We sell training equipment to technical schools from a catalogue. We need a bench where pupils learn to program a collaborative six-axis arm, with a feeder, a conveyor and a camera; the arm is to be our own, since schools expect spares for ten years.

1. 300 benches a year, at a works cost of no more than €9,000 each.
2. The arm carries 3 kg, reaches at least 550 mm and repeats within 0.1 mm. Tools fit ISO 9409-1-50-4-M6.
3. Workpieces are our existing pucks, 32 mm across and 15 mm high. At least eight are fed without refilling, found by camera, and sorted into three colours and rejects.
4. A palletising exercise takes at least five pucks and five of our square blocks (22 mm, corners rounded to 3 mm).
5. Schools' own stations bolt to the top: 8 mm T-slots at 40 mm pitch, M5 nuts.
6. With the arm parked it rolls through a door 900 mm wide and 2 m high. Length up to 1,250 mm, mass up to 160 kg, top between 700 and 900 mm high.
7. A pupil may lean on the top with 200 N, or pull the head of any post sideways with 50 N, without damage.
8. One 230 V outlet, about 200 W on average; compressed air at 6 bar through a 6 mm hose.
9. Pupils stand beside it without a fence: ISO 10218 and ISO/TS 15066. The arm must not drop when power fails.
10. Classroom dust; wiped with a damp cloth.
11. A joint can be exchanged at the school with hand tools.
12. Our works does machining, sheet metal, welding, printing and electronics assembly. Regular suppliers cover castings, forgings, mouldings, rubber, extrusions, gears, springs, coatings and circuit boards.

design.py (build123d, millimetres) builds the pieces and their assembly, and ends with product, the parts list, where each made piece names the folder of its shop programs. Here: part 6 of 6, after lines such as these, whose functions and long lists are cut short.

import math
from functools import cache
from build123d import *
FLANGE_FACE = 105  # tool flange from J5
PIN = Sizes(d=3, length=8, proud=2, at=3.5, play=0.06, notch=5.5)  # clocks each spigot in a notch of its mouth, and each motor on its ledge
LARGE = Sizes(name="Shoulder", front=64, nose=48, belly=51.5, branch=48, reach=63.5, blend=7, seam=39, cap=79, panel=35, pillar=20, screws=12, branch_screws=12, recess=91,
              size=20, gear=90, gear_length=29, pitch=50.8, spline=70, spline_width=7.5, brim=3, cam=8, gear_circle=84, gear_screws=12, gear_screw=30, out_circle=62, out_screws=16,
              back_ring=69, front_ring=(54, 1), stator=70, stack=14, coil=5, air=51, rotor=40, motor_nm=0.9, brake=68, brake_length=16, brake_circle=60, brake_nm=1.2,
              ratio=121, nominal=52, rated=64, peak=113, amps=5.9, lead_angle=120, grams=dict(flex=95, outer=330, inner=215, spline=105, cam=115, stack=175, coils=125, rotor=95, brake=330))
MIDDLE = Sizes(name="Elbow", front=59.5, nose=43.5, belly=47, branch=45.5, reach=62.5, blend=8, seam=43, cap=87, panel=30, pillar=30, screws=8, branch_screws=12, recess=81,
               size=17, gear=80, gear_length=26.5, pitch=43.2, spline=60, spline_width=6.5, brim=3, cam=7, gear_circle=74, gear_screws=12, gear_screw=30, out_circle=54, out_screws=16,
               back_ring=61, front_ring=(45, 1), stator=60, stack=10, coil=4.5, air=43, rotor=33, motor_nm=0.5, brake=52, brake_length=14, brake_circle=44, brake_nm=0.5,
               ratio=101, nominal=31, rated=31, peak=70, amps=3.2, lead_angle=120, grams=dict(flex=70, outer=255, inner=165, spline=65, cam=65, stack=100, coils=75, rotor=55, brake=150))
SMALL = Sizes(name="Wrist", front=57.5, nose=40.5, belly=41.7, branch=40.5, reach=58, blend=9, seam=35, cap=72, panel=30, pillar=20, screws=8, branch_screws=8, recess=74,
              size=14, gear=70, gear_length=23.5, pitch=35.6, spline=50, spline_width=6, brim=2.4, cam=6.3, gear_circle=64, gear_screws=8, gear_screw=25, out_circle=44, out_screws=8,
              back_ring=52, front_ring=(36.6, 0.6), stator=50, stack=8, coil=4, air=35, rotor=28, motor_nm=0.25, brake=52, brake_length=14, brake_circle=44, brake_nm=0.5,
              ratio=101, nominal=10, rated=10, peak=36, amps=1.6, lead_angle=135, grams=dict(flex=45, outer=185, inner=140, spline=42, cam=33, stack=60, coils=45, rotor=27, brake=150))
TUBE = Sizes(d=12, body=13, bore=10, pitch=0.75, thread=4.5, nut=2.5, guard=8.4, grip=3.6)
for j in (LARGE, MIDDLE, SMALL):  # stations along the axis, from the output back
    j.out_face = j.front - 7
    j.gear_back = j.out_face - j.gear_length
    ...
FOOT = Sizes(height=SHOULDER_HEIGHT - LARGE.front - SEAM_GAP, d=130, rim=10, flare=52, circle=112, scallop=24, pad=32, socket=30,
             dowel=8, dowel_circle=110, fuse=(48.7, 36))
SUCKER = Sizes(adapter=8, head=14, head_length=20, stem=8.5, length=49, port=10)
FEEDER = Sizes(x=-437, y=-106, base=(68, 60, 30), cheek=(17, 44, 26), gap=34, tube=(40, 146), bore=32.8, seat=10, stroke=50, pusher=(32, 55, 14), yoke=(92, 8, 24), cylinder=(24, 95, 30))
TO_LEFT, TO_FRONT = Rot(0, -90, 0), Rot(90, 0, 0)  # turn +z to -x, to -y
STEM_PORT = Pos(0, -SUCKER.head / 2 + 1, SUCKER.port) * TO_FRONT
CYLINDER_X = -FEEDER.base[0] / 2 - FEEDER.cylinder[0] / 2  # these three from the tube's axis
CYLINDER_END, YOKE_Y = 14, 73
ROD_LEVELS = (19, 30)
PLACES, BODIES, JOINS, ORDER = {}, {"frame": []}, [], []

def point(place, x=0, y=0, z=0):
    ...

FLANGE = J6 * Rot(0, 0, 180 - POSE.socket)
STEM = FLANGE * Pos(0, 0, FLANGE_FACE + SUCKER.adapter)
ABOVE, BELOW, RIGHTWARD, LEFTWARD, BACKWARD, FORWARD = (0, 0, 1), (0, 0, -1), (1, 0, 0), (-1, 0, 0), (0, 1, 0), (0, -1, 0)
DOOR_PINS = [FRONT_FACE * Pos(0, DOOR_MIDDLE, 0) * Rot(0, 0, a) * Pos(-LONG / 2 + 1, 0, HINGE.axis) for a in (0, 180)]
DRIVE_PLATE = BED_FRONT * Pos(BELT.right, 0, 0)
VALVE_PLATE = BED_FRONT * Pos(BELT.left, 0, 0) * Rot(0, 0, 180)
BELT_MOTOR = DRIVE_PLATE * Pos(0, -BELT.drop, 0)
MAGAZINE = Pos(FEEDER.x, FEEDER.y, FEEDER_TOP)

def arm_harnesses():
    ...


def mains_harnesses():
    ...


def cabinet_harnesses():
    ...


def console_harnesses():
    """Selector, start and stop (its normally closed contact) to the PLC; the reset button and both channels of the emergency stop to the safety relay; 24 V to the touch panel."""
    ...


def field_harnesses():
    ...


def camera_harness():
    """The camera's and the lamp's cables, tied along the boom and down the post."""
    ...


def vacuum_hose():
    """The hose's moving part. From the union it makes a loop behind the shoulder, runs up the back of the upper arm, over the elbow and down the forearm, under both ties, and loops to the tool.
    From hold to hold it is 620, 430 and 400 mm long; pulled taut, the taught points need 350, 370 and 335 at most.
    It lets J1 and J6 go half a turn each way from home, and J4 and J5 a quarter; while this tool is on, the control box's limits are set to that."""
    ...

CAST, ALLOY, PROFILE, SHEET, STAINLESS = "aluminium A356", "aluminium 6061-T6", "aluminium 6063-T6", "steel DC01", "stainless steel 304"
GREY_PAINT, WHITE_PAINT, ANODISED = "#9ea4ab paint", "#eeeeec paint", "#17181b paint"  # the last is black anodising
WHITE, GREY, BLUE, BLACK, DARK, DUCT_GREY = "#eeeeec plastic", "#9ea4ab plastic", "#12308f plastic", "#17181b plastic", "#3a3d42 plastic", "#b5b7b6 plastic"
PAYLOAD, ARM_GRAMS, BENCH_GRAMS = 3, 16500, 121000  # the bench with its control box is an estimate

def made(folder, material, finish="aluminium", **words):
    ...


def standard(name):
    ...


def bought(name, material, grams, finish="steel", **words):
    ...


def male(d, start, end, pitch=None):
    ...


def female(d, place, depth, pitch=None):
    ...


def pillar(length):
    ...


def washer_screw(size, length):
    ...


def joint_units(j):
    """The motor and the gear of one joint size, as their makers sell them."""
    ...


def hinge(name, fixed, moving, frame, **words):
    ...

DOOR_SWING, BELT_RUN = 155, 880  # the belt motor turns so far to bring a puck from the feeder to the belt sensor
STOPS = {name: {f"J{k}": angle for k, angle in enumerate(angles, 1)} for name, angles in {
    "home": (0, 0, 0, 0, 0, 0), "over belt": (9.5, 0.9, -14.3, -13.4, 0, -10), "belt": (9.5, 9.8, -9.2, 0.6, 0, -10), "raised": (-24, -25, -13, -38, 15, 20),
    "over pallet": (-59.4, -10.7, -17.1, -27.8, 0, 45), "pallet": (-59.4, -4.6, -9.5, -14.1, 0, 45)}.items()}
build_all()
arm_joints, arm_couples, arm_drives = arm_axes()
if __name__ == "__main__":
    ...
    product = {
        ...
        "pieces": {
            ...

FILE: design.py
            "Tray pin": made("tray_pin", STAINLESS, "stainless steel"),
            "Rack foot": made("rack_foot", STAINLESS, "stainless steel"),
            "Rack channel": made("rack_channel", STAINLESS, "stainless steel"),
            "Rack stop": made("rack_stop", ALLOY, ANODISED),
            "Station foot": made("station_foot", ALLOY),
            "Station column": made("station_column", PROFILE),
            "Station nest": made("station_nest", ALLOY, ANODISED),
            "Station sensor": bought("diffuse photoelectric sensor M6, 24 V, PNP, range 15 mm", "stainless steel", 8, "stainless steel", threads=[male(6, 0, -7)]),
            "Station rail": bought("top-hat rail 35 x 7.5, 50 long", "steel", 17, "zinc steel"),
            "Station terminals": bought("terminal strip for top-hat rail, 5 ways, 2.5 mm2, 24 A", "PA6", 38, "#c9c9c4 plastic"),
            "Console": made("console", STAINLESS, "stainless steel"),
            "Touch panel": bought("touch panel 7 inch with 8 keys, 24 V 5.5 W, Ethernet", "PC", 700, "#8d9299 plastic"),
            "Touch glass": bought("touch panel 7 inch with 8 keys, 24 V 5.5 W, Ethernet", "glass", 30, "#8c7d78 plastic"),
            "Panel clip": bought("mounting clip for touch panel", "PA6", 4, BLACK, threads=[female(4, Pos(5, 0, -5), 10)]),
            "Selector": bought("selector switch 22 mm, 2 positions, 1 NO, 24 V 3 A", "zinc", 45, "chrome", threads=[male(22, 0, -12, 1)]),
            "Selector knob": bought("selector switch 22 mm, 2 positions, 1 NO, 24 V 3 A", "PA6", 4, BLACK),
            "Push button": bought("panel push button 19 mm, stainless, 1 NO 1 NC, 24 V 3 A", "stainless steel", 22, "stainless steel", threads=[male(19, 0, -12, 1)]),
            "Emergency stop": bought("emergency stop 22 mm, twist release, 2 NC, 24 V 3 A", "zinc", 50, "chrome", threads=[male(22, 0, -12, 1)]),
            "Emergency stop mushroom": bought("emergency stop 22 mm, twist release, 2 NC, 24 V 3 A", "PA6", 12, "#d3202f plastic"),
            # Fasteners
            "Pillar M3x6": pillar(6),
            "Pillar M3x12": pillar(12),
            "Pillar M3x16": pillar(16),
            "Clocking pin": standard(f"ISO2338 {PIN.d}x{PIN.length}"),
            "Foot dowel": standard(f"ISO2338 {FOOT.dowel}x{2 * FOOT.dowel}"),
            "Thread-locked tube nut": bought("panel nut M12 x 0.75, 15 across flats", "brass", 1.7, "nickel", threads=[female(TUBE.d, Pos(0, 0, TUBE.nut), TUBE.nut, TUBE.pitch)]),
            "Thread-locked set screw M3x4": standard("ISO4026 M3x4"),
            "Washer screw M5x12": washer_screw(5, 12),
            "Washer screw M5x20": washer_screw(5, 20),
            "Thread-locked countersunk screw M3x6": standard("ISO10642 M3x6"),
            "Seam screw M3x12": bought("countersunk socket screw M3 x 12, head 5.5, steel 10.9, with thread lock patch", "steel", 0.6, "blackened steel", threads=[male(3, -1.5, -12)]),
            "Low screw M8x16": bought("low head socket screw DIN 7984 M8 x 16", "steel", 10, "zinc steel", threads=[male(8, 0, -16)]),
            "Set screw M3x4": standard("ISO4026 M3x4"),
            "Set screw M4x16": standard("ISO4026 M4x16"),
            "Set screw M6x6": standard("ISO4026 M6x6"),
            "Earth stud M5x16": standard("ISO4762 M5x16"),
            "Contact washer": bought("serrated contact washer M5, 16 x 1.2, stainless", "stainless steel", 1.6, "stainless steel"),
            "Earth screw M5x12": standard("ISO4762 M5x12"),
            "Earth nut M5": standard("ISO4032 M5"),
            "Nut M5": standard("ISO4032 M5"),
            "Weld nut M5": bought("hexagon weld nut DIN 929 M5, A2", STAINLESS, 1.5, "stainless steel", threads=[female(5, Pos(0, 0, 4), 4)]),
            "Ring nut M19": bought("panel nut M19 x 1", "brass", 3, "nickel", threads=[female(19, Pos(0, 0, 3), 3, 1)]),
            "Ring nut M22": bought("panel nut M22 x 1", "brass", 5, "nickel", threads=[female(22, Pos(0, 0, 4), 4, 1)]),
            "Slot nut M4": bought("T-slot nut for profile, slot 8, M4, steel", "steel", 9, "zinc steel", threads=[female(4, Pos(0, 0, 1.2), 7.6)]),
            "Slot nut M5": bought("T-slot nut for profile, slot 8, M5, steel", "steel", 9, "zinc steel", threads=[female(5, Pos(0, 0, 1.2), 7.6)]),
            **joint_units(LARGE), **joint_units(MIDDLE), **joint_units(SMALL),

            **{name: standard(f"ISO4762 {name.split()[-1]}") for name in PLACES if name.startswith("Screw M")},
            **{name: standard(f"ISO4762 {name.split()[-1]} 12.9") for name in PLACES if name.startswith("Thread-locked screw M")},
        },
        "bodies": BODIES,
        "joins": JOINS,
        "joints": arm_joints + [
            hinge("belt motor", "frame", "belt motor", BELT_MOTOR),
            hinge("drive roller", "frame", "drive roller", DRIVE_PLATE),
            hinge("idler roller", "frame", "idler roller", VALVE_PLATE),
            {"name": "pusher", "type": "slide", "on": "frame", "moves": "pusher", "at": point(MAGAZINE, CYLINDER_X, CYLINDER_END, ROD_LEVELS[0]), "axis": list(FORWARD), "range": [0, FEEDER.stroke]},
            *[hinge(f"{side} door", "frame", f"{side} door", pin * TO_FRONT, range=[0, DOOR_SWING]) for side, pin in zip(("left", "right"), DOOR_PINS)],
        ],
        "stops": [{"joint": f"{side} door", "at": 0, "between": [f"Door-{k}", f"Door catch-{k}"]} for k, side in ((1, "left"), (2, "right"))],
        "couples": arm_couples + [
            {"follows": "drive roller", "drive": "belt motor", "between": ["Roller pulley-1", "Motor pulley-1"], "belt": "Timing belt-1"},
            {"follows": "idler roller", "drive": "drive roller", "between": ["Idler roller-1", "Drive roller-1"], "belt": "Conveyor belt-1"},
        ],
        "drives": arm_drives + [
            {"joint": "belt motor", "by": ["Belt motor-1", "Belt motor shaft-1"], "rated": 0.5, "peak": 1.5, "speed": 360},
            {"joint": "pusher", "by": ["Feed cylinder-1", "Feed cylinder rods-1"], "rated": 50, "peak": 60, "speed": 200},  # it pushes as its rods draw in: 100 mm2 at 5 and 6 bar
        ],
        "tools": [{"on": "Tool flange-1", "at": point(FLANGE, z=FLANGE_FACE), "payload_kg": PAYLOAD}],
        # 230 V stays in closed units and sheathed cords: main switch, 6 A breaker with 30 mA residual current trip, then the control box and the 24 V 2.5 A supply.
        #   The earth terminal bonds the rail, and through contact washers the rear panel and the frame; the control box is earthed through its plug.
        # 48 V, 12.5 A from the control box: arm cable, base socket, 6.3 A fuse, a plug in the foot, then drive boards J1 to J6 and the tool board in a chain, with the Ethernet bus beside it.
        #   The arm draws 2.5 A on average. The fuse carries the supply's 12.5 A for 5 s, and opens below what the thinnest bus wires and their plugs bear.
        #   Each drive board feeds its motor (J3), its brake behind a 0.5 A fuse (J4) and both encoders (J5); that of J6 also the button board. The tool board gives 24 V, 0.5 A to the tool socket.
        # 24 V, 2.5 A, from the supply terminals: PLC and its outputs, safety relay, network switch, touch panel, keys, ring light, three sensors and the cylinder's two switches.
        # The camera runs on the control box's USB port.
        # The emergency stop's two channels drop the safety relay, which opens the control box's stop inputs, cuts the belt motor's 24 V and vents the feeder; the ejector goes on holding.
        #   The relay's status output tells the PLC, which drops pusher and belt and waits for the start button. Only the reset button, in the console's right wall, arms the relay again;
        #   the air then comes back slowly through the soft-start valve. The stop button only stops.
        "harnesses": arm_harnesses() + mains_harnesses() + cabinet_harnesses() + console_harnesses() + field_harnesses() + [camera_harness()],
        "cables": [vacuum_hose()],
        "order": ORDER,
        "show": [
            {"move": {"pusher": FEEDER.stroke}, "seconds": 0.4},
            {"move": {"pusher": 0, "belt motor": -BELT_RUN, **STOPS["over belt"]}, "seconds": 2.5},
            *[{"move": STOPS[name], "seconds": seconds} for name, seconds in (("belt", 0.5), ("over belt", 0.4), ("raised", 0.9), ("over pallet", 0.8), ("pallet", 0.5), ("raised", 0.9), ("home", 0.9))],
        ],
        "spec": {"grams": ARM_GRAMS + BENCH_GRAMS, "volts": 230, "watts": 200, "mates": [["Tool flange-1", "PCD 50"]],
                 "flows": [{"of": "air", "bar": 0.7, "in": point(STEM, z=SUCKER.length + 10), "out": point(STEM * STEM_PORT, z=12), "bore": 1.5}]},
    }
